We want to build a powered exoskeleton for the legs: something an adult with a spinal cord injury straps on to stand up, walk with crutches and sit down again. It's for home and pavements, so dust and the odd splash. Wearers weigh up to 100 kg and are 1.60 to 1.90 m tall. Hips and knees have to fold to at least 90 degrees for sitting, and no knee may ever be driven more than 5 degrees backwards, even if the software goes mad. Walking pace should be about 2 km/h, for 2 hours on a charge. Count on 117 W on average. Our dealers already have chargers for 25.9 V lithium packs, so stay with that voltage.

It has to get through a 650 mm doorway, and the foot part must go inside an ordinary shoe. We've told dealers 20.9 kg complete. If the power dies while someone is on their feet, they mustn't drop: give them at least 2 seconds down to a seat, and let a helper move the legs by hand afterwards. These people can't feel pressure on their legs, so think about whatever touches them.

We'd make 100 a year and sell through specialist dealers, who fit each one to its wearer with ordinary hand tools and may refit it for the next. Build cost should stay under 15,000 euros, or the dealers can't place it. Remember what we are: a small machine shop with a sewing room. We have no gear-cutting machines, and there's money for eight moulds at most.

**Design reasoning**

**1. What the wearer's weight asks of each joint**

The rated wearer weighs 100 × 9.81 = 981 N.
- Rising from a chair is the worst case for the drives. I estimate 87 N m at each hip and 111 N m at each knee, still to be tested.
- Standing on one forefoot, 110 mm ahead of the ankle, gives 981 × 0.110 = 108 N m at the ankle at every step.
- With the hips at 24° forward and 14° back, a step is 0.89 × (sin 24° + sin 14°) = 0.58 m. At 2 km/h it takes 1.04 s. The knee folds 56° in half of that, which peaks near 162 deg/s if a third of the time goes to speeding up and a third to slowing down.

Hips and knees are therefore driven. The ankle needs only a stop and a light spring that lifts the toe.

**2. Drives that pass a 650 mm doorway**

The hip units start 204 mm from the midline. A gearmotor on the joint's own axis is 68 + 71 + 10 = 149 mm long, which makes the machine 2 × (204 + 149) = 706 mm wide. That fails. A flat motor with a strain-wave gear would fit, but four of them work against the cost aim.

So an ordinary 40 mm brushed motor with a 42 mm planetary gearbox lies along the leg, and a bevel pair turns the corner. The covers stand 70 mm out, and the whole is about 545 mm wide. All four joints use the same drive.

**3. Getting 126 N m out of a 42 mm gearbox**

- Ratio: 66 × 36/11 = 216.
- Rated: 0.177 × 216 × 0.84 = 32 N m at 193 deg/s.
- Peak at 23 A: 0.0302 × 23 × 216 × 0.84 = 126 N m, against 111 needed.
- The gearbox gives 126 × 11/36 = 39 N m at that peak. It must be bought for 45 N m, which only the high-torque kind of this size offers.

The bevels have module 2.5 and a 15 mm face. The mean tooth force is 126/0.0378 = 3.3 kN, so they are case-hardened 16MnCr5. The pinion runs between a needle bearing on its nose and a ball bearing on its stem, because an overhung pinion would tilt more under that force. One crossed roller ring, 50 × 80 × 13, carries each joint. It takes tilting loads alone, where two spaced bearings would add width.

**4. Losing power while standing**

A worm gear would hold the wearer up, but no helper could then move the leg. A brake has the same fault until it is released. This train can be driven backwards, and a driver without power shorts its motor's winding. I estimate about 3 s from standing to a seat. A small reserve battery takes over if the main one drops out. It gives 30 A, but rising can draw 46 A, so a lower torque limit on reserve must still be worked out.

**5. Stops that software cannot pass**

A lug on each bearing retainer runs in a closed groove in the plate above the joint. The hip stops at 104° of flexion and 34° of extension, the knee at 112° and 2°. At peak torque the lug presses with 126/0.0395 = 3.2 kN on 7 × 4.5 mm, or 101 MPa, which 6061-T6 bears.

**6. One frame for 1.60 to 1.90 m**

Thigh and shank are each a little under a quarter of stature: about 392 to 466 mm and 394 to 467 mm. Bars made to measure would fit, but a dealer could not refit them. Instead, 44 × 10 mm bars slide in a channel on each unit, with holes every 12.5 mm. Two M6 screws clamp the bar to the chassis, and four gib screws take up its play. The thigh sets from 377.5 to 490 mm, the shank from 395 to 520. At the longest setting 130 mm of bar is still in the channel. Peak torque bends the bar to 126,000/3,216 = 39 MPa at a hole. The forefoot load, 70 mm to the side of the shank bar, asks more of it: 981 × 70/623 + 108,000/3,216 = 144 MPa. Its fatigue life at the holes must be worked out before release.

The side plates' hole grid sets the hip axis up to 22 mm higher or 20 mm further back.

**7. A pelvis that resists two hips pulling opposite ways**

In a step the hips can twist the band across the back with 126 N m. A strip 90 × 6 mm then sees 126,000/(90 × 6²/3) = 117 MPa in shear. For 7075-T6 that is two fifths of yield; 6061 would leave little margin. The batteries and main board sit in a pack behind the band, since weight on the legs would have to be swung at every step.

**8. A foot inside a shoe**

A stirrup of stainless 420, bent from 8 mm plate, comes down on the outer side of the ankle and turns under the foot as a tongue, which reaches the ball. A printed nylon footplate lies on it. Together they take about 14 mm of height in the shoe. Feet are about 0.15 of stature, so 240 to 285 mm long, and a single plate of 248 mm would leave long toes without support. It is therefore printed in four lengths, 248, 260, 272 and 284 mm, which differ only ahead of the tongue. A screw in front of the pivot sets the lean, and a coil spring behind it lifts the toe. The forefoot load also sits 54 mm to the side of the stirrup, so its neck is highly stressed: at 6 mm it would see an estimated 670 MPa against a fatigue limit near 715. That calls for hardening. A break would throw the wearer, so below the shank bar the stirrup is also 8 mm thick: 670 × (6/8)² = 377 MPa. This costs 2 mm of height in the shoe. The head is milled to 6 mm on its outer face, since a wider slot would no longer guide the spring's plunger. It is bent but not twisted: 981 × 54/204 + 108,000/1,156 = 353 MPa.

**9. Touching skin that cannot feel**

Two padded cuffs hold each thigh, a padded shell holds each shin, and two belts hold the trunk. The cuffs set from 410 to 620 mm and from 350 to 550 mm round. Foam covers the clamps and anchors on the wearer's side. In rising, the hips push the seat cushions with about 830 N. Over their 16,000 mm² that is 52 kPa on average, for a second or two. With little plate behind the outer cushions, the middle ones would press harder. The back plate therefore reaches behind all five, to within 4 mm of their edges. The skin pressure must still be measured. The calf straps are still bare webbing, the footplates bare nylon and the stirrups beside the ankles bare steel. All need soft covers, and those inside the shoe take more room there.

**10. Supply and leads**

The main battery holds 25.9 V × 10 Ah = 259 Wh, enough for 259/117 = 2.2 h. Each unit has its own driver board, so only power and a data bus cross the joints. The hip power cable needs 280 mm at full extension, and its loop has over 310. Glands close every cable entry against dust and splashes. The pack's seam, switch and charging socket and the 0.3 mm gap round each chassis still need seals. The buzzer needs seven sound holes in the pack, and a splashproof acoustic membrane covers them from inside.

**Making 100 a year**

- Laser-cut, machined and bent: side plates and thigh bars in 6061, the band in 7075 on a wide bend.
- Milled from 7075: chassis, pinion housings, motor flanges, shank bars. Castings would need tooling that 100 sets cannot repay.
- Bevel teeth: ball-milled, hardened and barrel-polished, as we cannot generate gears. Shims set the mesh.
- Moulded in PC-ABS: four leg covers and two pack halves, six moulds in all, with 2.5 mm walls and draft.
- Printed in PA12: footplates, gear lids, pack panels.
- Cut and sewn: cuffs, belts, pads.
- Bought: gearmotors, bearings, batteries, buckles, glands, screws.

**Assembly and service**

1. Set the ring bearing in the chassis; fit retainer, hub and wheel.
2. Build pinion, bearings and gearmotor on the bench, then drop them in on two dowels.
3. Fit lid, sensor, guide and driver board.
4. Slide in the bars with the ankles built up, and lock the lengths.
5. Bolt up the pelvic frame; hang each thigh on it, then each shank on its thigh, with six hub screws a joint.
6. Plug the cables into the drive units and close the covers; then mount the pack and plug them in there.
7. Fit brackets, cuffs, pads and belts.

Four screws free a cover. Once its cables are unplugged, the six hub screws release a whole leg.

**Check against the brief**

The model still lacks the wider band called for below, the seals and the soft covers; they are due before release.

- 100 kg wearer: to be tested. By calculation the stirrup is stressed to about half its fatigue limit, but the notch at its limit pin's slot has yet to be included. It must pass a fatigue test with the longest footplate, which puts the load more than 110 mm ahead of the ankle.
- 1.60 to 1.90 m: met for leg length, to within 1 mm at the shortest shank; missed for broader wearers. The trunk frame has one width, about 352 mm between the side pads. They need another band, still to be designed, for which the doorway leaves about 105 mm, and longer hip cables with it.
- Sitting at 90°: met, 104° and 112°.
- Knee no more than 5° backwards: not shown yet for mad software. The stop holds 2° at peak torque, but the drivers must cap the current at 23 A in hardware; a blow on the stop at full speed is to be tested.
- 2 km/h: to be tested; 162 of 193 deg/s by calculation. Above about 2.4 km/h the knee runs out of speed.
- 2 hours: to be tested with aged cells; 2.2 h by calculation when new. Below 2 × 117/259 = 90% of capacity it is missed, so the pack must grow or be replaced by then.
- 25.9 V: met.
- 650 mm doorway: met, about 545 mm.
- Inside a shoe: to be tested. The plate comes in four lengths, but the 14 mm of height, with the soft cover on top, probably ask for a larger shoe. Each length must be tried in shoes on its stirrup.
- 20.9 kg: missed. I estimate 24.2 kg; the four steel-geared drives and their milled chassis are the price of the torque. Can dealers be told the higher figure?
- At least 2 s to a seat, and legs movable by hand: to be tested; about 3 s estimated.
- Skin pressure, dust and splashes: to be tested.
- Hand tools: met; every setting is a buckle or a hexagon-socket screw, plus a spanner on the knee cable's gland for a longer thigh.
- No gear-cutting machines, eight moulds: met, with milled teeth and six moulds. Milled teeth may run louder than lapped ones.
- 15,000 euros: not costed; parts and shop hours must be added up before release. One drive used four times, bought gearmotors and few moulds serve it.

design.py (build123d, millimetres) builds the pieces and their assembly, and ends with product, the parts list, where each made piece names the folder of its shop programs. Part 1 of 4:

FILE: design.py
"""The product stands facing -y. A leg piece is drawn for the left leg, with its joint's axis at the
origin: X backward, Y up the link, Z outward, and Z = 0 on the inner face of the drive chassis.
A trunk piece is drawn in the product's axes, with z = 0 on the hip axis."""
import math
from collections import defaultdict, namedtuple
from functools import cache

from build123d import *


# ---------------------------------------------------------------- skeleton
HIP_X, THIGH, SHANK, ANKLE_H = 204, 390, 420, 87
CANT = 6  # the thighs lean inward; the thigh bar's bend sets the shank upright again
HIP_POSE, KNEE_POSE = 2, 6
ANKLE_POSE = KNEE_POSE - HIP_POSE
HIP_FLEX, HIP_EXTEND, KNEE_FLEX, KNEE_EXTEND, ANKLE_SWING = 104, 34, 112, 2, 15

# ---------------------------------------------------------------- drive unit, the same at hips and knees
HEAD_R, CHASSIS_W, CHASSIS_END = 47.5, 62, -298
FLOOR_Z, DECK_Z, SPIGOT_Z, SPIGOT_D = 7, 12, 14, 91.6
POCKET_W, POCKET_Y, POCKET_Z, POCKET_R, LOCK_BOSS_W = 40, ((-120, -182), (-260, -294)), 3, 8, 14  # where guide and chassis form a box
RING_BORE, RING_SPLIT, RING_D, RING_W, RING_Z = 50, 64, 80, 13, -2  # crossed roller ring RB5013
LIP_D, NIP, RETAINER_Z, RETAINER_PCD, RETAINER_COUNT = 72, 0.2, -5.5, 87, 12  # the nip keeps the screws' pull on the rings
STOP_R, LUG_W, LUG_H, LUG_ANGLE, GROOVE_W, GROOVE_DEPTH = 39.5, 7, 5, 5, 8, 5  # the hard stop, a lug in a closed groove
JOINT_GAP, HUB_FLANGE_D, PILOT_D, PILOT_L, POST_Z = 6, 57, 16, 7, 31
HUB_PCD, CLOCK_D, CLOCK_L, CLOCK_Z = 38, 5, 30, -13.5
MAGNET_D, MAGNET_H = 6, 2.5  # magnetised across its diameter
SLIP, TIGHT, PRESS, HARD_PRESS = 0.03, 0.01, 0.02, 0.03
MODULE, PINION_TEETH, WHEEL_TEETH, FACE_W = 2.5, 11, 36, 15  # straight bevel pair, 1500 MPa on its flanks at the peak torque
PRESSURE_ANGLE, SHIFT, BACKLASH, ROOT_R, AXIS_Z = 20, 0.4, 0.16, 0.75, 36
WHEEL_SHIM, PINION_SHIM = (50, 62, 0.5), (20, 28, 0.5)  # DIN 988, picked in steps of 0.1 to set the mesh
WHEEL_BACK_Z, WHEEL_WEB_Z, WHEEL_RECESS_D, WHEEL_BACK_D = 15.5, 16.5, 53, 70
HOUSING_Y, HOUSING_L, FLANGE_T, FLANGE_SPIGOT, FLANGE_NOTCH_D = -HEAD_R, 23.5, 7, (34, 3), 10
HOUSING_OUTLINE = [(27, FLOOR_Z), (27, 50), (15, 60), (-15, 60), (-27, 50), (-27, FLOOR_Z)]
HOOD_R, HOOD_BORE, HOOD_Z, NOSE_Y, NOSE_BOSS = 21, 36, 28.5, -17.5, (29, 24.5)  # the boss's reach from the joint, and its underside
NEEDLE_BEARING, BALL_BEARING = (12, 18, 12), (20, 27, 42, 12)  # ISO 3245 size HK1212 and ISO 15 size 6004
TOE_Y, STEM_END, CLIP_D, CLIP_T, CLIP_OUT = -30.5, -73, 19, 1.2, 25  # DIN 471 groove
SPLINES, SHAFT_D, SPLINE_D, SPLINE_W, SHAFT_L = 6, 11, 14, 3, 26  # ISO 14 spline 6 x 11 x 14
STEM_BORE_L, RELIEF_D, RELIEF_W = 24, 14.6, 3  # the slotting tool runs out in the relief
GEARBOX_D, GEARBOX_L, GEARBOX_PILOT, GEARBOX_PCD, GEARBOX_RATIO = 42, 68, (28, 2.5), 35, 66
MOTOR_D, MOTOR_L, MOTOR_SHAFT_D, ENCODER_D, ENCODER_L, FLANGE_BORE = 40, 71, 6, 32, 10, 24
FOOT_SCREWS = [(x, y) for x in (-22, 22) for y in (-52, -66)]
FOOT_DOWELS, DOWEL_DEPTH, DOWEL_SLOT_L = [(-14, -53.5), (14, -53.5)], 9, 6  # the housing takes one in a hole and one in a slot
LID_SCREWS = [(-22, 48.5), (22, 48.5)]
FLANGE_SCREWS = LID_SCREWS + [(-14, 12), (14, 12)]
LID_ROOM, LID_WALL, LID_FLANGE_T, LID_BOSS_Z, LID_PLAY = [(46, DECK_Z), (46, 24), (33, 29)], 1.5, 3, 25.5, 0.3
PCB_T, SENSOR_SIZE, SENSOR_Z, SENSOR_HOLES, SENSOR_PLUG = 1.6, (30, 24), 34, [(-11, 0), (11, 0)], (0, 7)
DRIVER_SIZE, DRIVER_Y, POST_D = (56, 64), -264, 7
DRIVER_HOLES = [(x, y) for x in (-24, 24) for y in (-28, 28)]
HEAT_PAD, HEAT_PAD_Y, HEAT_PAD_T, HEAT_GAP = (24, 12), 12, 1, 0.8  # squeezed by a fifth
DRIVER_PLUGS = {"motor": (0, 27), "encoder": (-13.2, 27.5), "angle": (13.2, 27.5), "power A": (23, 15), "power B": (-23, 15),
                "bus A": (23.5, 2), "bus B": (-23.5, 2), "keys": (23.5, -14)}
FLANGE_Y = HOUSING_Y - HOUSING_L
CLIP_Y = FLANGE_Y + FLANGE_SPIGOT[1]
SHOULDER_Y = CLIP_Y + BALL_BEARING[3]
NEEDLE_Y = NOSE_Y - NEEDLE_BEARING[2]
GEARBOX_Y = FLANGE_Y - FLANGE_T
MOTOR_Y = GEARBOX_Y - GEARBOX_L
SEAT_Z = RING_Z + RING_W
WHEEL_Z = SEAT_Z + WHEEL_SHIM[2]
HUB_Z = WHEEL_Z - NIP

# ---------------------------------------------------------------- guides, bars and side plates
GUIDE_Y, GUIDE_T, BAR_W, BAR_T, BAR_PLAY = (-55, -315), 16, 44, 10, 0.2
PLATE_PLAY = 0.6  # the channel takes rolled plate at its thickest; the gib screws take up the rest
SIGHT_W, SIGHT_Y = 16, (-128, -166)
GUIDE_POCKET_Y, GUIDE_POCKET_W, GUIDE_SKIN, NOTCH_Y = (-63, -170), 38, 2.2, -280
RAIL_X = 26.6  # the middle of the guide's two rails
GUIDE_SCREW_Y, COVER_SCREW_Y = (-86, -110, -185, -270), (-145, -220)
UPPER_MOUNT_Y, LOWER_MOUNT_Y, MOUNT_PITCH = -110, -293, 30
LOCK_Y, SETTING_PITCH, BAR_TOP = (-195, -220), 12.5, -85
LOCK_HOLE_D = 12  # the length screws' heads pass through the guide and bear on the bar
SETTING_Y = [LOCK_Y[0] + k * SETTING_PITCH for k in range(-4, 9)]  # they set the shank from 395 to 520
GIB_SCREWS = [(-14, -180), (14, -232), (-14, -232), (14, -252)]
DISC_R, PLATE_BEND_R, KNEE_BEND_Y, HIP_BEND_Y = HEAD_R, 40, 50, 76
DISC_RING, GRID_SINK = (30, 42, 1.5), 9  # the sunk ring on a joint disc: its radii and depth
PLATE_OUTLINE = [(-27, 0), (-27, 86), (-38, 176), (52, 176), (70, 94), (70, 68), (41, -20)]
GRID_ROWS, GRID_COLUMNS, GRID_TOP, GRID_FRONT, GRID_PITCH, GRID_LEAN = 4, 4, 159, -20, (20, 22), 5
# Row and column. The bolts leave a row and a column free, so the hip axis sets 22 higher and 20 further back.
UPRIGHT_BOLTS, BAND_BOLTS = [(0, 1), (0, 2), (2, 1), (2, 2)], [(0, 3), (2, 3)]

# ---------------------------------------------------------------- covers
COVER_WALL, COVER_DRAFT, BACKING_T, COVER_GAP = 2.5, 2, 1.5, 0.3
COVER_FILLET = 1.5  # inside, between the roof and the side wall
COVER_BOSS_D, SPACER_L, RIB_DRAFT = 7.2, 25, 0.6
# rows: height Y, front X, rear X, thickness Z, X of the crown, fullness in front and behind
THIGH_ROWS = [(72, -56, 47, 50, -4, 2.6, 2.3), (40, -60, 57, 63, -4, 2.6, 2.3), (0, -60, 59, 70, -4, 2.6, 2.3),
              (-60, -60, 54, 70, -4, 2.7, 2.4), (-160, -59, 51, 68, -4, 2.7, 2.3), (-272, -55, 45, 60, -4, 2.7, 2.3),
              (-310, -53, 42, 43, -4, 2.7, 2.5)]
THIGH_SIDE = [(-48, -303), (-54, -80), (-54, 30), (-20, 56), (12, 65), (28, 67), (49, 49.5), (54.5, 28), (53, -10), (38, -303)]
THIGH_ROUNDS = (8, 400, 30, 80, 80, 6, 6, 10, 200, 14)
SHANK_ROWS = [(60, -58, 52, 36, 14, 2.5, 2.6), (30, -60, 59, 63, 13, 2.4, 2.7), (-10, -60, 62, 68, 12, 2.6, 2.8),
              (-60, -52, 62, 68, 12, 2.8, 2.8), (-120, -45, 61, 66, 12, 2.7, 2.8), (-230, -41, 58, 62, 12, 2.6, 2.7),
              (-326, -40, 55, 53, 12, 2.5, 2.6)]
# The rear wall is scooped down to a ledge, which the knee cable enters from above.
SHANK_SIDE = [(-35, -320), (-37, -42), (-51.5, -22), (-51.5, 22), (-22, 51.5), (44, 51.5), (57, 10), (40, -117), (59, -138), (50, -320)]
SHANK_ROUNDS = (6, 12, 44, 50, 50, 16, 60, 2, 6, 8)
# The thigh cover's rear flank is sunk behind a crease, which sweeps from the top past the window.
THIGH_CREASE, CREASE_ROUNDS, CREASE_DEPTH = [(70, 42), (13, -14), (17, -110), (28, -320), (70, -320)], (0, 50, 400, 0, 0), 0.7
# pale windows: middle X and Y, lean, length, width, slant of the ends
THIGH_WINDOW, SHANK_WINDOW, WINDOW_T = (0, -62, 6, 66, 15, 8), (8, -38, 0, 52, 15, 2), 1.5
# places on a side wall: the corner at which its edge starts, the distance along it, and the height
HIP_ENTRY, LEAD_ENTRY, THIGH_EXIT, SHANK_ENTRY = (5, 13.5, 24), (6, 11.5, 20), (8, 252, 22), (7, 14, 13)
KEYPAD_AT, KEYPAD_SIZE, KEYPAD_HOLE_D = (0, 170, 13), (44, 18, 1), 11.5  # bypass keys on the front, which looks up as the wearer sits
GLAND_PITCH, GLAND_THREAD_L, GLAND_L, RELIEF_L, GLAND_NUT_T = 1.5, 8, 18, 66, 4
Gland = namedtuple("Gland", "thread across cable")
POWER_GLAND, LEAD_GLAND = Gland(16, 20, 7), Gland(12, 15, 4)

# ---------------------------------------------------------------- ankle and foot
CRANK_Y, ANKLE_Z, CLEVIS_T, SLOT_W, SLOT_ROOF, CLEVIS_TIP = (-322, -350), -21, 17, 6.4, 12, 26
CHANNEL_LEAN, SHOULDER_R = 15, 2.2
SPRING_ARM, SPRING_TOP, SPRING_WALL, ADJUSTER_D = 15, 52, 7.5, 10  # the rear channel, with the spring
STOP_ARM, STOP_TOP, STOP_WALL, TOE_STOP_D = -19, 36, 6.5, 8  # the front channel, with the stop screw
RECESS_SIZE, RECESS_R, RECESS_AT, RECESS_DEPTH = (26, 18), 5, (0, -374), 4
PIVOT_D, PIVOT_HEAD, BUSH_D, LIMIT_R, LIMIT_D, LIMIT_L = 8, (14, 1.5), 10, 17, 4, 16
PLUNGER_D, PLUNGER_L, SPRING_D, SPRING_WIRE, SPRING_FREE, SPRING_COILS, ADJUSTER_L = 8.4, 8, 8.2, 1.6, 38.5, 13, 10  # 1.5 N m of toe lift
SPRING_L, TOE_STOP_L = SPRING_TOP - ADJUSTER_L - PLUNGER_L, 35
STOP_ROOM, STOP_TURNS = 5.5, 3.5  # the stop screw sets the lean from 5 degrees back to the whole swing forward
STIRRUP_T, STIRRUP_W, STIRRUP_R, STIRRUP_HEAD_R, EAR_L = 6, 34, 14, 10, 4
NECK_T = 8  # the stirrup's thickness below the shank bar
HEAD_RELIEF, HEAD_RELIEF_R = [(-31, STIRRUP_T / 2), (20, STIRRUP_T / 2), (20, NECK_T), (-46, NECK_T)], 20  # Y and Z of what is milled off the head
EAR_ROOT_R = 3  # where the ears leave the head
TONGUE = [(17, -68), (-60, -68), (-140, -63), (-140, -45), (-17, -30)]  # X and Z under the sole
TONGUE_SLOT = (-90, 60, 12)  # its middle, length and width, where little moment is left
HEEL_POST = [(18, -74), (52, -68), (52, -40), (18, -34)]  # X and Z; behind the tongue, the heel stands on the shoe
SOLE_SCREWS, SOLE_T, SOLE_MID_Z = [(0, -42), (0, -62), (-50, -52)], 5.5, -54
SOLE_EXTRA = 0  # 0, 12, 24 or 36 more ahead of the tongue, for footplates of 248, 260, 272 and 284
# rows of the footplate: X, height of its underside over the tongue, thickness, radius of its upturned edges, half width of its flat
SOLE_ROWS = [(76, 7, 3.5, 26, 10), (52, 1, 4.5, 28, 20), (28, 0.4, SOLE_T, 34, 24), (4, 0.4, SOLE_T, 40, 24), (-20, 0.4, SOLE_T, 50, 24),
             (-44, 0.4, SOLE_T, 70, 24), (-68, 0.4, SOLE_T, 90, 24), (-92, 0.4, 5, 120, 24), (-116, 0.4, 4, 150, 24),
             (-140, 1, 3.5, 170, 24), (-164 - SOLE_EXTRA, 6, 3.5, 170, 24), (-188 - SOLE_EXTRA, 15, 3.5, 170, 24)]
SOLE_PLAN = [(68, -54), (52, -24), (5, -13), (-60, -11), (-115, -8), (-160 - SOLE_EXTRA, -26), (-180 - SOLE_EXTRA, -64), (-160 - SOLE_EXTRA, -94), (-110, -101), (-50, -93), (10, -92), (52, -83)]

# ---------------------------------------------------------------- cuffs and knee bracket (x outward, y backward, z up)
CUFF_T, WEBBING_T, WEBBING_W, BELT_W, HOLDER_T = 5, 2, 38, 50, 3
BINDING_W, STITCH_W, STITCH_DEPTH = 7, 0.8, 0.3
UPPER_HOLDER, LOWER_HOLDER, ACCESS_D = (84, 110), (68, 60), 8
CUFF_X = -GUIDE_T - HOLDER_T - CUFF_T / 2
CLAMP_SIZE, CLAMP_WINDOW, HOLDER_RIM, CUSHIONING_T, CUSHIONING_RIM = (66, 44), (36, 22), 16, 5, 3  # a frame clamps each cuff, under a foam liner
# A cuff's free end slides under the end that carries the buckle.
UPPER_CUFF = [(-120, -72), (CUFF_X, -72, 38), (CUFF_X, 66, 32), (-166, 66, 62), (-166, -66.5, 38), (-62, -66.5)]
UPPER_CUFF_H, UPPER_CUFF_DROOP = (96, 60), 0.54  # height at the holder and opposite; fall in mm a mm
LOWER_CUFF, LOWER_CUFF_H = [(-94, -74), (CUFF_X, -74, 26), (CUFF_X, 56, 23), (-138, 56, 56), (-138, -68.5, 38), (-50, -68.5)], 60
TAB_L, TAB_TAIL, UPPER_BAR_X, LOWER_BAR_X = 170, 160, -114, -86  # the upper cuff sets from 410 to 620 round, the lower from 350 to 550
BUCKLE_L, BUCKLE_T, BUCKLE_BAR, BUCKLE_SPLIT, BUCKLE_RAIL, FOLD_R, FOLD_RUN = 62, 11, 20, -8, 4, 2, 12
ARM_T, ARM_H, SLIDE_T, SLIDE_H, SHELL_T, SHELL_H, KNEE_PAD_T = 6, 44, 4, 42, 4, 72, 12
ARM_X, ARM_TAB_X = -GUIDE_T - ARM_T / 2, -66
KNEE_ARM = [(ARM_X, 34), (ARM_X, -90, 22.5), (ARM_TAB_X, -90, 10.5), (ARM_TAB_X, -128)]
SHELL_X, SHELL_Y, SHELL_FLAT, SHELL_R, SHELL_WRAP, SHELL_WING = -76, -72, 30, 34, 58, 12
SLIDE_X, SLIDE_Y = ARM_TAB_X - (ARM_T + SLIDE_T) / 2, SHELL_Y - (SHELL_T + SLIDE_T) / 2 - WEBBING_T
KNEE_SLIDE = [(SLIDE_X, -146), (SLIDE_X, SLIDE_Y, 8), (-98, SLIDE_Y)]
SLIDE_BOLT_Y, SLIDE_SLOT_Y, SHELL_BOLTS = (-108, -120), (-100, -128), [(-87, -10), (-87, 10)]
SLIDE_EYE_W, SLIDE_EYE_DEPTH, SLIDE_NOSE_R = 22, 1.5, 19
KNEE_PAD_TOP, KNEE_PAD_LOW, CALF_Y = (64, 50), (-60, -36), 44  # the pad's edges, in the middle and at the ends

# ---------------------------------------------------------------- trunk
BAND_T, BAND_Z, BAND_Y, BAND_R, BAND_TIP = 6, (85, 175), 126, 62.5, -36
BAND_REBATE_T, BAND_REBATE_H = 3, 20  # behind each side plate: room for its bend when the hip axis is set high
UPRIGHT_T, UPRIGHT_OUTLINE = 8, [(-20, 82), (39, 82), (31, 250), (26, 330), (-20, 330), (-24, 250)]
RISER_T, RISER_Y, RISER_Z, RISER_SLOT = 6, (-20, 27), (178, 324), (9, 224, 268)
RISER_BOLTS, RISER_CLAMP, RISER_STEPS = [(-11, 204), (18, 204), (3, 187)], (RISER_SLOT[0], 257), (0, 16, 32)  # the chest strap sets in three heights
ANCHOR_SIZE, ANCHOR_T, ANCHOR_Y, ANCHOR_PITCH = (44, 56), 3, 3, 26
CHEST_Z, CHEST_SAG, WAIST_Z, BELT_FRONT, BELT_PAD_T = 294, 74, 142, -88, 5
BUCKLE_AT, TAIL_L = 16, 110
BACK_PLATE_T, BACK_WINDOW, BACK_WINDOW_Z = 4, (120, 154), 208  # whole where the seat cushions bend it
BACK_BOLTS = [(x, z) for x in (-72, 72) for z in (95, 166)]
BACK_PLATE_OUTLINE = [(83, -34), (153, 67), (132, 82), (104, 82), (104, 175), (80, 200), (80, 312)]  # one half
PACK_BOLTS, PACK_STAYS = [(x, z) for x in (-88, 88) for z in (105, 155)], [(-60, 295), (60, 295)]
BACK_Y = BAND_Y - BAND_T / 2 - BACK_PLATE_T  # the pads lie against this face
BACK_PAD_T, BACK_PAD_LOW, BACK_PAD_TOP = 20, 176, [(0, 360), (104, 358), (134, 336), (156, 288), (200, 200)]
BACK_PAD_WING, BACK_PAD_CORNER = (150, 72), (92, 90)
SEAT_PAD_T, SEAT_OUTLINE = 10, [(85, -37), (163, 76), (116, 96), (116, 174)]  # one half
CUSHION_W, CUSHION_L, CUSHION_T, CUSHION_EDGE, CUSHION_Z, CUSHION_SLANT, CORNER_L, SEAM = 48, 60, 16, 8, -13, 55, 40, 2
LINER_T, SIDE_PAD_T, SIDE_PAD_Z = 10, 6, (185, 312)
PACK_OUTLINE, PACK_Y, PACK_WALL, PACK_EDGE = [(74, 12), (146, 142), (146, 340)], (136, 230), 2.5, 9  # one half
SEAM_Y, PACK_DRAFT, PACK_LIP = 186, 1.5, (1.2, 2)
PANEL_Z, PANEL_SIZE, PANEL_DEPTH, PANEL_T, PANEL_RIM, SWITCH_Z, JACK_Z = 244, (52, 110), 6, 2, 2.5, 264, 224
PANEL_POINT, PANEL_TIP = 30, 6  # the slant of its lower end, and the flat that passes the seam's lip
PACK_POSTS = [(x * side, z) for side in (-1, 1) for x, z in ((128, 324), (126, PACK_BOLTS[1][1]), (58, 26))]
BATTERY_SIZE, BATTERY_Z, RESERVE_SIZE, RESERVE_AT = (136, 42, 136), 108, (40, 42, 104), (92, 234)
CRADLE_H, CRADLE_T, CRADLE_PLAY, PACK_RIB_H, PACK_SCREW_FLOOR = 20, 1.9, 1, 14, 3
FOAM_T, FOAM_GAP = 8, 5.5  # the pads on the batteries are squeezed by 30%
MAIN_SIZE, MAIN_AT, MAIN_LIFT = (140, 88), (-22, 236), 8
MAIN_HOLES = [(x, y) for x in (-65, 0, 65) for y in (-39, 39)]
MAIN_PLUGS = {"battery": (15, -35), "reserve": (-14, -36), "left power": (-50, -36), "right power": (-34, -36), "left bus": (-63, -22),
              "right bus": (46, -37), "charge": (63, -22), "switch": (64, 6), "shaker": (64, -6)}
PACK_ENTRY_Z, PACK_ENTRY_Y, SHAKER_AT = (72, 104), 204, (-112, 200)
SHAKER_SIZE, BUZZER_AT, SOUND_HOLE_D, SOUND_PCD, MEMBRANE_SIZE = (12, 3.4), (30, 32), 2.5, 14, (22, 0.5)

# ---------------------------------------------------------------- cable loops
# A hip cable needs 280 between its glands at full extension, with bends of three diameters; the loops have over 310.
HIP_LOOPS = {1: [(158, 196, 32), (200, 172, 28), (216, 170, 80), (220, 172, 136), (240, 134, 152)],
             -1: [(159, 209, 36), (197, 212, 49), (205, 203, 100), (214, 183, 151), (233, 144, 153)]}
LEAD_LOOPS = {1: [(178, 192, 66), (198, 172, 10), (212, 142, -46), (222, 106, -28), (227, 94, 22)],
              -1: [(172, 198, 82), (186, 174, 56), (178, 144, 0), (182, 118, -44), (212, 100, -26), (226, 94, 22)]}
KNEE_LOOP = [(132, -308, 24), (172, -372, 21)], [(132, -54, 17)]  # on the thigh, on the shank
SPARE_LOOP = [(38, -262, 28), (34, -294, 32), (15, -306, 38), (-3, -290, 42), (3, -266, 42)]  # paid out for a longer thigh
KEYPAD_LOOP = [(-44, -112, 14), (-42, -88, 22), (-41, -112, 31), (-39, -170, 22), (-38, -240, 20), (-34, -274, 30)]  # slack to lift the cover

# ---------------------------------------------------------------- standard sizes
WASHER = (6.4, 12, 1.6)
PITCH = {3: 0.5, 4: 0.7, 5: 0.8, 6: 1, 8: 1.25, 10: 1.5}
CLEARANCE = {3: 3.4, 4: 4.5, 5: 5.5, 6: 6.6}
INSERT_L = {3: 6, 4: 8}
LEAD_IN, TAPPING_PILOT = 0.5, 2.3
DOWN, UP = (0, 0, -1), (0, 0, 1)
BASE = (Align.CENTER, Align.CENTER, Align.MIN)
TOP = (Align.CENTER, Align.CENTER, Align.MAX)


# ================================================================ helpers
def sin(degrees):
    return math.sin(math.radians(degrees))


def cos(degrees):
    return math.cos(math.radians(degrees))


def tan(degrees):
    return math.tan(math.radians(degrees))


def below(radius, angle):
    """A point on a circle about the joint, at an angle from straight down toward the front."""
    return -radius * sin(angle), -radius * cos(angle)


def circle_of(pcd, count, start=0):
    return [(pcd / 2 * cos(start + 360 * k / count), pcd / 2 * sin(start + 360 * k / count)) for k in range(count)]


def both_halves(half):
    return half + [(-x, y) for x, y in reversed(half)]


def rounded(points, radii=0):
    """A face through corner points, rounded by one radius or by one for each corner."""
    radii = radii if isinstance(radii, (tuple, list)) else [radii] * len(points)
    corners = [(*p, r) for p, r in zip(points, radii)]
    middle = ((points[-1][0] + points[0][0]) / 2, (points[-1][1] + points[0][1]) / 2)
    face = Face(Wire([edge_of(run) for run in course([middle, *corners, middle], closed=True)]))
    return face if face.normal_at().Z > 0 else -face


def turned(profile):
    """A solid of revolution about Z through (radius, z) points."""
    return Solid.revolve(Face(Wire.make_polygon([(r, 0, z) for r, z in profile])), 360, Axis.Z)


def slab(face, z0, z1, plane=Plane.XY):
    return Solid.extrude(plane.offset(z0) * face, plane.z_dir * (z1 - z0))


def drafted(face, z0, z1, angle, plane=Plane.XY):
    """A prism that narrows from z0 toward z1."""
    ends = [(z0, face), (z1, inset(face, abs(z1 - z0) * tan(angle)))]
    return Solid.make_loft([plane.offset(z) * end.outer_wire() for z, end in ends], ruled=True)


def inset(face, by):
    return Face(face.outer_wire().offset_2d(-by)) if by else face


def pillar(d, tip, root):
    """A round boss or core pin with draft, from its diameter at the tip."""
    return turned([(0, tip), (d / 2, tip), (d / 2 + abs(root - tip) * tan(RIB_DRAFT), root), (0, root)])


def mirrored(part, about=Plane.YZ):
    with BuildPart() as other:
        add(part)
        mirror(about=about, mode=Mode.REPLACE)
    return other.part


# A drilled hole: its mouth, the way in, drill size and depth, then thread, countersink and ream.
Bore = namedtuple("Bore", "at way d depth through thread thread_depth sink reamed", defaults=(True, 0, 0, 0, False))


def clear(at, way, m, depth, sunk=False):
    """A clearance hole for a screw; the countersink takes an ISO 10642 head."""
    return Bore(at, way, CLEARANCE[m], depth, sink=2.24 * m * sunk)


def tapped(at, way, m, depth, through=True):
    core = round(m - PITCH[m] + 0.001, 1)
    return Bore(at, way, core, depth if through else depth + 3 * PITCH[m], through, m, depth)


def reamed(at, way, d, depth, through=True):
    return Bore(at, way, d, depth, through, sink=round(d + 2 * LEAD_IN, 1), reamed=True)


def drill(holes):
    """Takes the holes out of the part that is being built."""
    tools = []
    for hole in holes:
        r, mouth = hole.d / 2, (hole.thread or hole.d) / 2
        side = [(hole.sink / 2, -0.01), (hole.sink / 2, 0), (mouth, hole.sink / 2 - mouth)] if hole.sink else [(mouth, -0.01)]
        if hole.through:
            side += [(mouth, hole.depth + 0.01), (0, hole.depth + 0.01)]
        else:
            side += [(mouth, hole.thread_depth), (r, hole.thread_depth)] * bool(hole.thread)
            side += [(r, hole.depth), (0, hole.depth + r / tan(59))]
        tools.append(Plane(hole.at, z_dir=hole.way).location * turned([(0, -0.01), *side]))
    add(tools, mode=Mode.SUBTRACT)


# A run of a strap or bent strip, seen from above: a straight, or an arc of that curvature (to the left if positive).
Run = namedtuple("Run", "x y heading length curve")
# A strip along runs: edges is (low, high), or a function that gives them at a place x, y.
Strip = namedtuple("Strip", "runs thick edges")


def point_on(run, s, aside=0):
    """The place and heading at a distance along a run, moved aside to its left."""
    heading = run.heading + run.curve * s
    if run.curve:
        x = run.x + (math.sin(heading) - math.sin(run.heading)) / run.curve
        y = run.y - (math.cos(heading) - math.cos(run.heading)) / run.curve
    else:
        x, y = run.x + s * math.cos(heading), run.y + s * math.sin(heading)
    return x - aside * math.sin(heading), y + aside * math.cos(heading), heading


def edge_of(run):
    start, middle, end = (point_on(run, run.length * f)[:2] for f in (0, 0.5, 1))
    return Edge.make_three_point_arc(start, middle, end) if run.curve else Edge.make_line(start, end)


def course(corners, closed=False):
    """The runs from the first point to the last, round corners given as (x, y, radius)."""
    headings = [math.atan2(b[1] - a[1], b[0] - a[0]) for a, b in zip(corners, corners[1:])]
    runs, here = [], corners[0][:2]
    for (x, y, *radius), heading, onward in zip(corners[1:], headings, headings[1:] + headings[-1:]):
        turn = (onward - heading + math.pi) % math.tau - math.pi
        radius = radius[0] if radius else 0
        ahead = (x - here[0]) * math.cos(heading) + (y - here[1]) * math.sin(heading)
        runs.append(Run(*here, heading, ahead - radius * math.tan(abs(turn) / 2), 0))
        if radius:
            runs.append(Run(*point_on(runs[-1], runs[-1].length), radius * abs(turn), math.copysign(1 / radius, turn)))
        here = point_on(runs[-1], runs[-1].length)[:2]
    return runs[1:-1] + [runs[-1]._replace(length=runs[-1].length + runs[0].length)] if closed else runs


def beside(runs, aside):
    return [Run(*point_on(r, 0, aside), r.length * (1 - r.curve * aside), r.curve / (1 - r.curve * aside)) for r in runs]


def length_of(runs):
    return sum(run.length for run in runs)


def stretch(runs, start, end):
    """The part of the runs between two distances."""
    part = []
    for run in runs:
        a, b = max(start, 0), min(end, run.length)
        if b - a > 1e-6:
            part.append(Run(*point_on(run, a), b - a, run.curve))
        start, end = start - run.length, end - run.length
    return part


def place_on(runs, s, aside=0):
    for run in runs[:-1]:
        if s <= run.length:
            return point_on(run, s, aside)
        s -= run.length
    return point_on(runs[-1], s, aside)


def eased(table, x, ease):
    """A value from a table of straight lines, with its corners rounded over ease to each side."""
    slopes = [(b[1] - a[1]) / (b[0] - a[0]) for a, b in zip(table, table[1:])]
    value = table[0][1] + slopes[0] * (x - table[0][0])
    for (corner, _), before, after in zip(table[1:], slopes, slopes[1:]):
        past = x - corner
        value += (after - before) * (past if past > ease else max(past + ease, 0) ** 2 / (4 * ease))
    return value


def edges_at(strip, x, y):
    return strip.edges(x, y) if callable(strip.edges) else strip.edges


def strip_solid(strip):
    """A strip of one height is extruded; one whose edges rise and fall is lofted, run by run."""
    runs, half, total = strip.runs, strip.thick / 2, length_of(strip.runs)
    if not callable(strip.edges):
        ends = [Edge.make_line(place_on(runs, s, half)[:2], place_on(runs, s, -half)[:2]) for s in (0, total)]
        sides = [edge_of(run) for aside in (half, -half) for run in beside(runs, aside)]
        return slab(Face(Wire(ends + sides)), *strip.edges)
    lofts = []
    for run in (run for run in runs if run.length > 0.01):
        count, sections = max(round(run.length / 7), 6), []
        for s in (run.length * k / count for k in range(count + 1)):
            low, high = strip.edges(*point_on(run, s)[:2])
            left, right = (point_on(run, s, aside)[:2] for aside in (half, -half))
            sections.append(Wire.make_polygon([(*left, low), (*right, low), (*right, high), (*left, high)]))
        lofts.append(Solid.make_loft(sections))
    return lofts[0].fuse(*lofts[1:]) if lofts[1:] else lofts[0]


def strip_piece(strip, holes=()):
    with BuildPart() as piece:
        add(strip_solid(strip))
        if holes:
            drill(holes)
    return piece.part


def seam_levels(strip, x, y):
    low, high = edges_at(strip, x, y)
    return low + BINDING_W, high - BINDING_W


def bound_piece(strip, holes=()):
    """Padded cloth; the seams of its binding run along both edges."""
    # the binding is one with the cloth
    outside = beside(strip.runs, -strip.thick / 2)
    with BuildPart() as piece:
        add(strip_piece(strip, holes))
        for k in range(2):
            seam = lambda x, y: [seam_levels(strip, x, y)[k] + side * STITCH_W / 2 for side in (-1, 1)]
            add(strip_solid(Strip(outside, 2 * STITCH_DEPTH, seam if callable(strip.edges) else seam(0, 0))), mode=Mode.SUBTRACT)
    return piece.part


# Webbing that is doubled round a buckle's bar. A fold is its distance along the strip, the way to the strip's end there (1 or -1), and the tail's length.
Doubled = namedtuple("Doubled", "strip folds holes", defaults=[()])
FOLD_PITCH = 2 * FOLD_R + WEBBING_T


def bar_plane(strip, at, way):
    """On the axis of a fold: x toward the buckle, z away from the wearer. Also gives the webbing's width there."""
    before, after = ((*p[:2], sum(edges_at(strip, *p[:2])) / 2) for p in (place_on(strip.runs, at + s, -FOLD_PITCH / 2) for s in (-way, way)))
    x, y, heading = place_on(strip.runs, at)
    plane = Plane((Vector(before) + Vector(after)) / 2, x_dir=Vector(after) - Vector(before), z_dir=(math.sin(heading), -math.cos(heading), 0))
    low, high = edges_at(strip, x, y)
    return plane, (high - low) * abs(plane.y_dir.Z)


def tail_of(strip, at, way, length):
    """The free end, which lies back along the outside of its strap."""
    ends = sorted((at + way * FOLD_RUN, at - way * length))
    return strip._replace(runs=beside(stretch(strip.runs, *ends), -FOLD_PITCH))


def doubled_piece(webbing):
    with BuildPart() as piece:
        add([strip_solid(webbing.strip), *[strip_solid(tail_of(webbing.strip, *fold)) for fold in webbing.folds]])
        for at, way, _ in webbing.folds:
            plane, width = bar_plane(webbing.strip, at, way)
            with Locations(plane):
                Box(3 * FOLD_RUN, 2 * width, 2 * FOLD_PITCH, align=(Align.MIN, Align.CENTER, Align.CENTER), mode=Mode.SUBTRACT)
            with BuildSketch(Plane(plane.origin, x_dir=plane.z_dir, z_dir=plane.x_dir)), Locations((FOLD_PITCH / 2, 0)):
                Rectangle(WEBBING_T, width)
            revolve(axis=Axis(plane.origin, plane.y_dir), revolution_arc=180)
        if webbing.holes:
            drill(webbing.holes)
    return piece.part


# ================================================================ drive unit
RETAINER_SCREWS = circle_of(RETAINER_PCD, RETAINER_COUNT, 180 / RETAINER_COUNT)
LINK_SCREWS, CLOCK_PINS = circle_of(HUB_PCD, 6, 90), circle_of(HUB_PCD, 2)
WHEEL_SCREWS = circle_of(HUB_PCD, 2, 60) + circle_of(HUB_PCD, 2, 120)
GEARBOX_SCREWS = circle_of(GEARBOX_PCD, 4)
DRIVER_POSTS = [(x, DRIVER_Y + y) for x, y in DRIVER_HOLES]
GUIDE_SCREWS, COVER_SCREWS = ([(x, y) for x in (-RAIL_X, RAIL_X) for y in ys] for ys in (GUIDE_SCREW_Y, COVER_SCREW_Y))
MOUNTS = [(x, z) for x in (-RAIL_X, RAIL_X) for z in (-MOUNT_PITCH / 2, MOUNT_PITCH / 2)]
ALONG_LINK = Plane((0, 0, AXIS_Z), x_dir=(-1, 0, 0), z_dir=(0, 1, 0)).location  # the pinion's axis, from the gears' apex

CHASSIS_HOLES = [
    *[tapped((*p, 0), UP, 3, 8, through=False) for p in RETAINER_SCREWS],
    *[clear((*p, 0), UP, 4, FLOOR_Z, sunk=True) for p in FOOT_SCREWS],
    *[reamed((*p, FLOOR_Z), DOWN, CLOCK_D - PRESS, FLOOR_Z) for p in FOOT_DOWELS],
    *[clear((*p, FLOOR_Z), DOWN, 4, FLOOR_Z) for p in GUIDE_SCREWS],
    *[clear((*p, FLOOR_Z), DOWN, 3, FLOOR_Z) for p in COVER_SCREWS],
    *[tapped((0, y, DECK_Z), DOWN, 6, DECK_Z) for y in LOCK_Y],
    *[tapped((*p, DECK_Z), DOWN, 3, 7, through=False) for p in DRIVER_POSTS]]


def chassis_outline(grow=0):
    with BuildSketch() as outline:
        Circle(HEAD_R + grow)
        Rectangle(CHASSIS_W + 2 * grow, grow - CHASSIS_END, align=(Align.CENTER, Align.MAX))
        fillet([v for v in outline.vertices() if -HEAD_R < v.Y < -1], 10 - grow)
        fillet(outline.vertices().group_by(Axis.Y)[0], 3 + grow)
    return outline.sketch


def post_outlines():
    with BuildSketch() as outline:
        with Locations(*DRIVER_POSTS):
            Circle(POST_D / 2)
        with Locations((0, sum(LOCK_Y) / 2)):
            SlotCenterToCenter(LOCK_Y[0] - LOCK_Y[1], LOCK_BOSS_W, rotation=90)
    return outline.sketch


def oblong(width, top, bottom, radius):
    """A rounded rectangle on a link's centre line."""
    with BuildSketch() as outline, Locations((0, (top + bottom) / 2)):
        RectangleRounded(width, top - bottom, radius)
    return outline.sketch


def heat_boss_outline():
    middle = DRIVER_Y + HEAT_PAD_Y
    return oblong(HEAT_PAD[0], middle + HEAT_PAD[1] / 2, middle - HEAT_PAD[1] / 2, 3)


@cache
def make_chassis():
    """The backbone of a drive unit: bearing head, floor for the gearmotor, posts for the driver."""
    with BuildPart() as chassis:
        extrude(chassis_outline(), DECK_Z)
        with Locations((0, HOUSING_Y, FLOOR_Z)):
            Box(2 * CHASSIS_W, -CHASSIS_END, DECK_Z, align=(Align.CENTER, Align.MAX, Align.MIN), mode=Mode.SUBTRACT)
        extrude(post_outlines(), DECK_Z)
        extrude(heat_boss_outline(), DECK_Z - HEAT_GAP)
        for ends in POCKET_Y:
            extrude(Pos(0, 0, POCKET_Z) * oblong(POCKET_W, *ends, POCKET_R), FLOOR_Z, mode=Mode.SUBTRACT)
        Cylinder(SPIGOT_D / 2, SPIGOT_Z, align=BASE)
        seat = RING_D / 2
        add(turned([(0, 0), (seat + LEAD_IN, 0), (seat, LEAD_IN), (seat, SEAT_Z),
                    (LIP_D / 2, SEAT_Z), (LIP_D / 2, SPIGOT_Z), (0, SPIGOT_Z)]), mode=Mode.SUBTRACT)
        drill(CHASSIS_HOLES)
    return chassis.part


RETAINER_HOLES = [clear((*p, RETAINER_Z), UP, 3, -NIP - RETAINER_Z, sunk=True) for p in RETAINER_SCREWS]


def groove_outline(start, end):
    with BuildSketch() as outline:
        SlotArc(Edge.make_three_point_arc(*[below(STOP_R, a) for a in (start - LUG_ANGLE, 0, end + LUG_ANGLE)]), GROOVE_W)
    return outline.sketch


def lug_outline():
    """Its ends have the radius of the groove's, so they meet face to face: 100 MPa at the peak torque."""
    with BuildSketch() as outline:
        add(groove_outline(0, 0))
        Circle(STOP_R + LUG_W / 2, mode=Mode.INTERSECT)
        Circle(STOP_R - LUG_W / 2, mode=Mode.SUBTRACT)
    return outline.sketch


@cache
def make_bearing_retainer():
    """A cap that clamps the output bearing's outer ring from the inner side, and carries the hard stop's lug."""
    with BuildPart() as retainer:
        add(turned([(LIP_D / 2, RETAINER_Z), (HEAD_R, RETAINER_Z), (HEAD_R, -NIP), (RING_D / 2, -NIP), (RING_D / 2, RING_Z), (LIP_D / 2, RING_Z)]))
        extrude(Pos(0, 0, RETAINER_Z) * lug_outline(), LUG_H, DOWN)
        drill(RETAINER_HOLES)
    return retainer.part


HUB_HOLES = [*[tapped((*p, HUB_Z), DOWN, 6, HUB_Z + JOINT_GAP) for p in LINK_SCREWS + WHEEL_SCREWS],
             *[Bore((*p, HUB_Z), DOWN, CLOCK_D - PRESS, HUB_Z + JOINT_GAP, reamed=True) for p in CLOCK_PINS]]
HUB_END = -JOINT_GAP - PILOT_L
PILOT_R, JOURNAL_R = (PILOT_D - SLIP) / 2, (RING_BORE + TIGHT) / 2
HUB_OUTER = [(PILOT_R - LEAD_IN, POST_Z), (PILOT_R, POST_Z - LEAD_IN), (PILOT_R, HUB_Z), (JOURNAL_R - NIP, HUB_Z),
             (JOURNAL_R, HUB_Z - NIP), (JOURNAL_R, RING_Z), (HUB_FLANGE_D / 2, RING_Z)]
HUB_INNER = [(PILOT_R - LEAD_IN, HUB_END), (PILOT_R, HUB_END + LEAD_IN), (PILOT_R, -JOINT_GAP), (HUB_FLANGE_D / 2, -JOINT_GAP)]
MAGNET_SEAT_D = MAGNET_D + 0.1


@cache
def make_hub():
    """Joins the link above to the bevel wheel through the bearing; its post carries the sensor's magnet."""
    with BuildPart() as hub:
        add(turned([(0, POST_Z), *HUB_OUTER, *reversed(HUB_INNER), (0, HUB_END)]))
        with Locations((0, 0, POST_Z)):
            Cylinder(MAGNET_SEAT_D / 2, MAGNET_H, align=TOP, mode=Mode.SUBTRACT)
        drill(HUB_HOLES)
    return hub.part


# A bevel gear is drawn with its apex at the origin and its body toward -Z.
Bevel = namedtuple("Bevel", "teeth cone shift")
PINION = Bevel(PINION_TEETH, math.degrees(math.atan2(PINION_TEETH, WHEEL_TEETH)), SHIFT)
WHEEL = Bevel(WHEEL_TEETH, 90 - PINION.cone, -SHIFT)
CONE_L = MODULE * math.hypot(PINION_TEETH, WHEEL_TEETH) / 2
TOE = 1 - FACE_W / CONE_L


def tooth_heights(gear):
    """Root and tip above the pitch cone, at the heel."""
    return MODULE * (gear.shift - 1.25), MODULE * (gear.shift + 1)


def on_back_cone(gear, height, scale=1):
    """Radius and z of a point on the heel's back cone, drawn toward the apex by scale."""
    return scale * (CONE_L * sin(gear.cone) + height * cos(gear.cone)), scale * (height * sin(gear.cone) - CONE_L * cos(gear.cone))


def flank_point(gear, height):
    """A point of the involute flank at the heel, for the gap that lies on +X."""
    pitch_r = CONE_L * tan(gear.cone)
    base_r = pitch_r * cos(PRESSURE_ANGLE)
    involute = lambda r: math.sqrt(max((r / base_r) ** 2 - 1, 0)) - math.acos(min(base_r / r, 1))
    gap = MODULE * (math.pi / 2 - 2 * gear.shift * tan(PRESSURE_ANGLE)) + BACKLASH / 2
    angle = (gap / 2 / pitch_r + involute(pitch_r + height) - involute(pitch_r)) / cos(gear.cone)
    r, z = on_back_cone(gear, height)
    return Vector(r * math.cos(angle), r * math.sin(angle), z)


def gap_section(gear):
    """A tooth gap at the heel, square to the pitch cone, with its root rounded."""
    root, tip = tooth_heights(gear)
    axis = Vector(sin(gear.cone), 0, -cos(gear.cone))
    flank = [flank_point(gear, root + (tip + 0.9 - root) * k / 7) for k in range(8)]
    left = [p * (CONE_L / p.dot(axis)) for p in flank]
    right = [Vector(p.X, -p.Y, p.Z) for p in left]
    section = Face(Wire([Edge.make_spline(left), Edge.make_line(left[-1], right[-1]), Edge.make_spline(right[::-1]), Edge.make_line(right[0], left[0])]))
    return section.fillet_2d(ROOT_R, section.vertices().sort_by_distance((left[0] + right[0]) / 2)[:2])


def tooth_gaps(gear):
    """Every gap is ruled toward the apex from one section."""
    section = gap_section(gear).outer_wire()
    ends = [scale(section, by, about=(0, 0, 0), mode=Mode.PRIVATE).wire() for by in (TOE - 0.03, 1.03)]
    gap = Solid.make_loft(ends, ruled=True)
    return [gap.rotate(Axis.Z, 360 * k / gear.teeth) for k in range(gear.teeth)]


def tooth_rim(gear, under):
    """The blank's outline round the teeth: from under the root at the toe, over the tips, to under it at the heel."""
    root, tip = tooth_heights(gear)
    return [on_back_cone(gear, root - under, TOE), on_back_cone(gear, tip, TOE), on_back_cone(gear, tip), on_back_cone(gear, root - under)]


WHEEL_RIM = tooth_rim(WHEEL, 1)
WHEEL_SEAT, WHEEL_BACK, WHEEL_WEB = WHEEL_Z - AXIS_Z, WHEEL_BACK_Z - AXIS_Z, WHEEL_WEB_Z - AXIS_Z
WHEEL_FACE = [(WHEEL_RECESS_D / 2, WHEEL_WEB), *WHEEL_RIM]
WHEEL_REAR = [(WHEEL_RIM[-1][0], WHEEL_BACK), (WHEEL_BACK_D / 2, WHEEL_BACK), (HUB_FLANGE_D / 2, WHEEL_SEAT)]
WHEEL_HOLES = [*[clear((*p, WHEEL_WEB), DOWN, 6, WHEEL_WEB - WHEEL_SEAT, sunk=True) for p in WHEEL_SCREWS],
               *[Bore((*p, WHEEL_WEB), DOWN, CLOCK_D + 0.1, WHEEL_WEB - WHEEL_SEAT) for p in CLOCK_PINS]]


@cache
def make_bevel_wheel():
    with BuildPart() as wheel:
        bore = PILOT_D / 2
        add(turned([(bore, WHEEL_WEB), *WHEEL_FACE, *WHEEL_REAR, (bore + LEAD_IN, WHEEL_SEAT), (bore, WHEEL_SEAT + LEAD_IN)]))
        add([gap.rotate(Axis.Z, -90) for gap in tooth_gaps(WHEEL)], mode=Mode.SUBTRACT)
        drill(WHEEL_HOLES)
    return wheel.part


PINION_RIM = tooth_rim(PINION, 0.2)
RACE_R, STEM_R, CLIP_GROOVE_W = (NEEDLE_BEARING[0] - TIGHT) / 2, (BALL_BEARING[0] + TIGHT) / 2, CLIP_T + 0.1
COLLAR_Y, TOE_TIP_R = SHOULDER_Y + PINION_SHIM[2], PINION_RIM[2][0] * TOE_Y / PINION_RIM[2][1]
PINION_HEAD = [(RACE_R - LEAD_IN, NOSE_Y), (RACE_R, NOSE_Y - LEAD_IN), (RACE_R, TOE_Y), (TOE_TIP_R, TOE_Y), *PINION_RIM[2:]]
PINION_STEM = [(PINION_RIM[-1][0], COLLAR_Y), (STEM_R, COLLAR_Y), (STEM_R, CLIP_Y), (CLIP_D / 2, CLIP_Y),
               (CLIP_D / 2, CLIP_Y - CLIP_GROOVE_W), (STEM_R, CLIP_Y - CLIP_GROOVE_W), (STEM_R, STEM_END + LEAD_IN), (STEM_R - LEAD_IN, STEM_END)]
STEM_BORE = reamed((0, 0, STEM_END), UP, SHAFT_D, STEM_BORE_L, through=False)
RELIEF_Y = STEM_END + STEM_BORE_L - RELIEF_W


def spline_outline(play=0):
    with BuildSketch() as outline:
        with PolarLocations(0, SPLINES // 2, angular_range=180):
            Rectangle(2 * SPLINE_D, SPLINE_W - play)
        Circle(SPLINE_D / 2 - 3 * play, mode=Mode.INTERSECT)
        Circle((SHAFT_D - play) / 2)
    return outline.sketch


@cache
def make_bevel_pinion():
    """It runs between two bearings: needles on its hardened nose, balls on the stem that takes the gearbox's splined shaft."""
    with BuildPart() as pinion:
        add(turned([(0, NOSE_Y), *PINION_HEAD, *PINION_STEM, (0, STEM_END)]))
        add(tooth_gaps(PINION), mode=Mode.SUBTRACT)
        drill([STEM_BORE])
        with Locations((0, 0, RELIEF_Y)):
            Cylinder(RELIEF_D / 2, RELIEF_W, align=BASE, mode=Mode.SUBTRACT)
        extrude(Pos(0, 0, STEM_END) * spline_outline(), RELIEF_Y - STEM_END, mode=Mode.SUBTRACT)
    return pinion.part


def housing_outline():
    """Seen along the pinion's axis."""
    return rounded([(x, z - AXIS_Z) for x, z in HOUSING_OUTLINE], (1, 4, 4, 4, 4, 1))


FOOT_Y, NEEDLE_SEAT_D = FLOOR_Z - AXIS_Z, NEEDLE_BEARING[1] - HARD_PRESS
HOUSING_HOLES = [
    *[tapped((x, z - AXIS_Z, HOUSING_Y), DOWN, 3, 7, through=False) for x, z in LID_SCREWS],
    *[tapped((x, z - AXIS_Z, FLANGE_Y), UP, 4, 10, through=False) for x, z in FLANGE_SCREWS],
    *[tapped((x, FOOT_Y, y), (0, 1, 0), 4, 10.5, through=False) for x, y in FOOT_SCREWS],
    *[reamed((x, FOOT_Y, y), (0, 1, 0), CLOCK_D, DOWEL_DEPTH, through=False) for x, y in FOOT_DOWELS[:1]]]


def dowel_slot():
    """It points at the first dowel, and so takes up the scatter of their distance."""
    with BuildSketch() as outline, Locations(FOOT_DOWELS[1]):
        SlotOverall(DOWEL_SLOT_L, CLOCK_D)
    return outline.sketch


def hood_outline(grow=0, foot=NOSE_BOSS[1]):
    """The arch that reaches over the pinion to its nose, seen along its axis."""
    with BuildSketch() as outline:
        with Locations((0, foot - AXIS_Z)):
            Rectangle(2 * (HOOD_R + grow), AXIS_Z - foot + HOOD_R + grow, align=(Align.CENTER, Align.MIN))
        fillet(outline.vertices().group_by(Axis.Y)[-1], HOOD_R + grow - 1)
    return outline.sketch


def wheel_room():
    """What the hood leaves free for the wheel's teeth, seen along the joint's axis."""
    with BuildSketch() as outline:
        Rectangle(CHASSIS_W, -HOUSING_Y, align=(Align.CENTER, Align.MAX))
        Circle(NOSE_BOSS[0], mode=Mode.SUBTRACT)
    return outline.sketch


@cache
def make_pinion_housing():
    with BuildPart() as housing:
        add(slab(housing_outline(), FLANGE_Y, HOUSING_Y))
        add(slab(hood_outline().face(), HOUSING_Y, NOSE_Y))
        add(ALONG_LINK.inverse() * slab(wheel_room().face(), 0, HOOD_Z), mode=Mode.SUBTRACT)
        front, hood, rear = NEEDLE_SEAT_D / 2, HOOD_BORE / 2, BALL_BEARING[2] / 2
        add(turned([(0, NOSE_Y), (front + LEAD_IN, NOSE_Y), (front, NOSE_Y - LEAD_IN), (front, NEEDLE_Y), (hood, NEEDLE_Y), (hood, SHOULDER_Y),
                    (rear, SHOULDER_Y), (rear, FLANGE_Y + LEAD_IN), (rear + LEAD_IN, FLANGE_Y), (0, FLANGE_Y)]), mode=Mode.SUBTRACT)
        add(slab(dowel_slot().face(), -FOOT_Y, -FOOT_Y - DOWEL_DEPTH, Plane.XZ), mode=Mode.SUBTRACT)
        chamfer(housing.faces().sort_by(Axis.Y)[0].inner_wires()[0].edges(), LEAD_IN)
        drill(HOUSING_HOLES)
    return housing.part


FLANGE_HOLES = [*[clear((*p, FLANGE_Y), DOWN, 4, FLANGE_T, sunk=True) for p in GEARBOX_SCREWS],
                *[clear((x, z - AXIS_Z, GEARBOX_Y), UP, 4, FLANGE_T) for x, z in FLANGE_SCREWS]]
FLANGE_SEAT = GEARBOX_PILOT[1] + 0.5


def spigot_outline():
    """Centres the flange in the ball bearing's seat and holds its outer ring; the gearbox's screws pass through its notches."""
    with BuildSketch() as outline:
        Circle((BALL_BEARING[2] - SLIP) / 2)
        Circle(FLANGE_SPIGOT[0] / 2, mode=Mode.SUBTRACT)
        with PolarLocations(GEARBOX_PCD / 2, len(GEARBOX_SCREWS)):
            Rectangle(2 * FLANGE_NOTCH_D, FLANGE_NOTCH_D, mode=Mode.SUBTRACT)
    return outline.sketch

@cache
def make_motor_flange():
    with BuildPart() as flange:
        add(slab(housing_outline(), GEARBOX_Y, FLANGE_Y))
        extrude(Pos(0, 0, FLANGE_Y) * spigot_outline(), FLANGE_SPIGOT[1], UP)
        seat = GEARBOX_PILOT[0] / 2
        add(turned([(0, GEARBOX_Y), (seat + LEAD_IN, GEARBOX_Y), (seat, GEARBOX_Y + LEAD_IN), (seat, GEARBOX_Y + FLANGE_SEAT),
                    (FLANGE_BORE / 2, GEARBOX_Y + FLANGE_SEAT), (FLANGE_BORE / 2, FLANGE_Y), (0, FLANGE_Y)]), mode=Mode.SUBTRACT)
        drill(FLANGE_HOLES)
    return flange.part


@cache
def make_gear_lid():
    """Keeps the grease in, and carries the angle sensor over the hub's post."""
    across, roof = Plane.XZ.offset(-HOUSING_Y), LID_ROOM[-1][1]
    outside = [(r + LID_WALL, z + LID_WALL * (z > DECK_Z)) for r, z in LID_ROOM]
    with BuildPart() as lid:
        add(turned([(0, DECK_Z), *outside, (0, roof + LID_WALL)]))
        add(slab(rounded([(x, max(z, DECK_Z)) for x, z in HOUSING_OUTLINE], (0, 4, 4, 4, 4, 0)), 0, -LID_FLANGE_T, across))
        with Locations((0, 0, roof)):
            Cylinder(PILOT_D / 2 + 3, POST_Z - roof, align=BASE)
        with Locations((0, HOUSING_Y, DECK_Z)):
            Box(2 * (HOOD_R + LID_PLAY + LID_WALL), 3 * LID_FLANGE_T, outside[1][1] - DECK_Z, align=(Align.CENTER, Align.MIN, Align.MIN))
        add(turned([(0, DECK_Z), *LID_ROOM, (0, roof)]), mode=Mode.SUBTRACT)
        add(ALONG_LINK * slab(hood_outline(LID_PLAY, 0).face(), HOUSING_Y, NOSE_Y + LID_PLAY), mode=Mode.SUBTRACT)
        with Locations(*[(*p, LID_BOSS_Z) for p in SENSOR_HOLES]):
            Cylinder(3.5, SENSOR_Z - LID_BOSS_Z, align=BASE)
        Cylinder(PILOT_D / 2 + 0.4, SENSOR_Z + 1, align=BASE, mode=Mode.SUBTRACT)
        with Locations(*[(*p, SENSOR_Z) for p in SENSOR_HOLES]):
            Cylinder(TAPPING_PILOT / 2, SENSOR_Z - LID_BOSS_Z, align=TOP, mode=Mode.SUBTRACT)
        drill([clear((x, HOUSING_Y, z), (0, 1, 0), 3, LID_FLANGE_T) for x, z in LID_SCREWS])
    return lid.part


def board(size, holes):
    with BuildPart() as bare:
        with BuildSketch():
            RectangleRounded(*size, 2)
            with Locations(*holes):
                Circle(1.6, mode=Mode.SUBTRACT)
        extrude(amount=PCB_T)
    return bare.part


def make_sensor_board():
    return board(SENSOR_SIZE, SENSOR_HOLES)


def make_driver_board():
    return board(DRIVER_SIZE, DRIVER_HOLES)


def make_main_board():
    return board(MAIN_SIZE, MAIN_HOLES)


# ================================================================ guides, bars and side plates
GUIDE_WEB = GUIDE_T - BAR_T - PLATE_PLAY
GUIDE_HOLES = [
    *[tapped((*p, 0), DOWN, 4, 10.5, through=False) for p in GUIDE_SCREWS],
    *[clear((*p, -GUIDE_T), UP, 3, GUIDE_T, sunk=True) for p in COVER_SCREWS],
    *[Bore((0, y, -GUIDE_T), UP, LOCK_HOLE_D, GUIDE_WEB) for y in LOCK_Y],
    *[tapped((*p, -GUIDE_T), UP, 6, GUIDE_WEB) for p in GIB_SCREWS],
    *[tapped((x, level + y, -GUIDE_T), UP, 4, GUIDE_T) for level in (UPPER_MOUNT_Y, LOWER_MOUNT_Y) for x, y in MOUNTS]]


def guide_outline():
    return oblong(CHASSIS_W, *GUIDE_Y, 3)


def notch_outline():
    """Takes the shank bar's crank at the short settings."""
    return oblong(BAR_W + 2 * BAR_PLAY, NOTCH_Y, GUIDE_Y[1] - 3 * POCKET_R, POCKET_R)


def sight_outline():
    """The bar's holes show through it, and tell the length that is set."""
    return oblong(SIGHT_W, *SIGHT_Y, 5)


@cache
def make_guide():
    """The channel on a unit's inner face in which the length bar slides."""
    with BuildPart() as guide:
        extrude(guide_outline(), -GUIDE_T)
        chamfer(guide.edges().group_by(Axis.Z)[0], LEAD_IN)
        Box(BAR_W + 2 * BAR_PLAY, -3 * GUIDE_Y[1], BAR_T + PLATE_PLAY, align=TOP, mode=Mode.SUBTRACT)
        extrude(Pos(0, 0, GUIDE_SKIN - GUIDE_T) * oblong(GUIDE_POCKET_W, *GUIDE_POCKET_Y, POCKET_R), GUIDE_T, mode=Mode.SUBTRACT)
        extrude(notch_outline(), -GUIDE_T, mode=Mode.SUBTRACT)
        extrude(sight_outline(), -GUIDE_T, mode=Mode.SUBTRACT)
        drill(GUIDE_HOLES)
    return guide.part


PLATE_Z = (-JOINT_GAP - BAR_T, -JOINT_GAP)
BEND_ALLOWANCE = math.radians(CANT) * (PLATE_BEND_R + BAR_T / 2)


def bend_axis(start, way):
    return Axis((0, start, sum(PLATE_Z) / 2 + way * (PLATE_BEND_R + BAR_T / 2)), (way, 0, 0))


def past_bend(start, way):
    """Where the flat beyond a plate's bend comes to lie; way is 1 for a bend outward."""
    centre = bend_axis(start, way).position
    return Pos(centre) * Rot(way * CANT, 0, 0) * Pos(-centre) * Pos(0, -BEND_ALLOWANCE, 0)


PAST_HIP_BEND, PAST_KNEE_BEND = past_bend(HIP_BEND_Y, -1), past_bend(KNEE_BEND_Y, 1)
HUB_SEAT_HOLES = [*[clear((*p, PLATE_Z[0]), UP, 6, BAR_T, sunk=True) for p in LINK_SCREWS],
                  reamed((0, 0, PLATE_Z[1]), DOWN, PILOT_D, BAR_T),
                  *[Bore((*p, PLATE_Z[1]), DOWN, CLOCK_D + 0.1, BAR_T) for p in CLOCK_PINS]]
HIP_GROOVE, KNEE_GROOVE = (-HIP_EXTEND, HIP_FLEX), (-KNEE_FLEX, KNEE_EXTEND)


def disc_ring_outline():
    with BuildSketch() as outline:
        Circle(DISC_RING[1])
        Circle(DISC_RING[0], mode=Mode.SUBTRACT)
    return outline.sketch


def joint_plate(outline, start, way, groove):
    """A plate with one slight bend, the seat for a hub, and the groove whose ends are the joint's hard stops."""
    flat = slab(outline.face(), *PLATE_Z)
    near = flat.split(Plane.XZ.offset(-start), Keep.TOP)
    far = flat.split(Plane.XZ.offset(-start - BEND_ALLOWANCE), Keep.BOTTOM)
    with BuildPart() as plate:
        add(near)
        revolve(near.faces().sort_by(Axis.Y)[-1], bend_axis(start, way), CANT)
        add(past_bend(start, way) * far)
        extrude(Pos(0, 0, PLATE_Z[1]) * groove_outline(*groove), GROOVE_DEPTH, DOWN, mode=Mode.SUBTRACT)
        extrude(Pos(0, 0, PLATE_Z[0]) * disc_ring_outline(), DISC_RING[2], UP, mode=Mode.SUBTRACT)
        drill(HUB_SEAT_HOLES)
    return plate.part


def bent_holes(past, points, m):
    way = (past * Pos(DOWN)).position - past.position
    return [clear(tuple((past * Pos(*p, PLATE_Z[1])).position), tuple(way), m, BAR_T) for p in points]


def grid_point(row, column):
    return GRID_FRONT + column * GRID_PITCH[0] + row * GRID_LEAN, GRID_TOP - row * GRID_PITCH[1]


PLATE_GRID = [hole._replace(sink=GRID_SINK) for hole in bent_holes(PAST_HIP_BEND, [grid_point(r, c) for r in range(GRID_ROWS) for c in range(GRID_COLUMNS)], 6)]
# The thigh sets from 377.5 to 490; one step shorter, the covers would meet at the knee.
THIGH_SETTINGS = bent_holes(PAST_KNEE_BEND, [(0, THIGH + y) for y in SETTING_Y[1:]], 6)
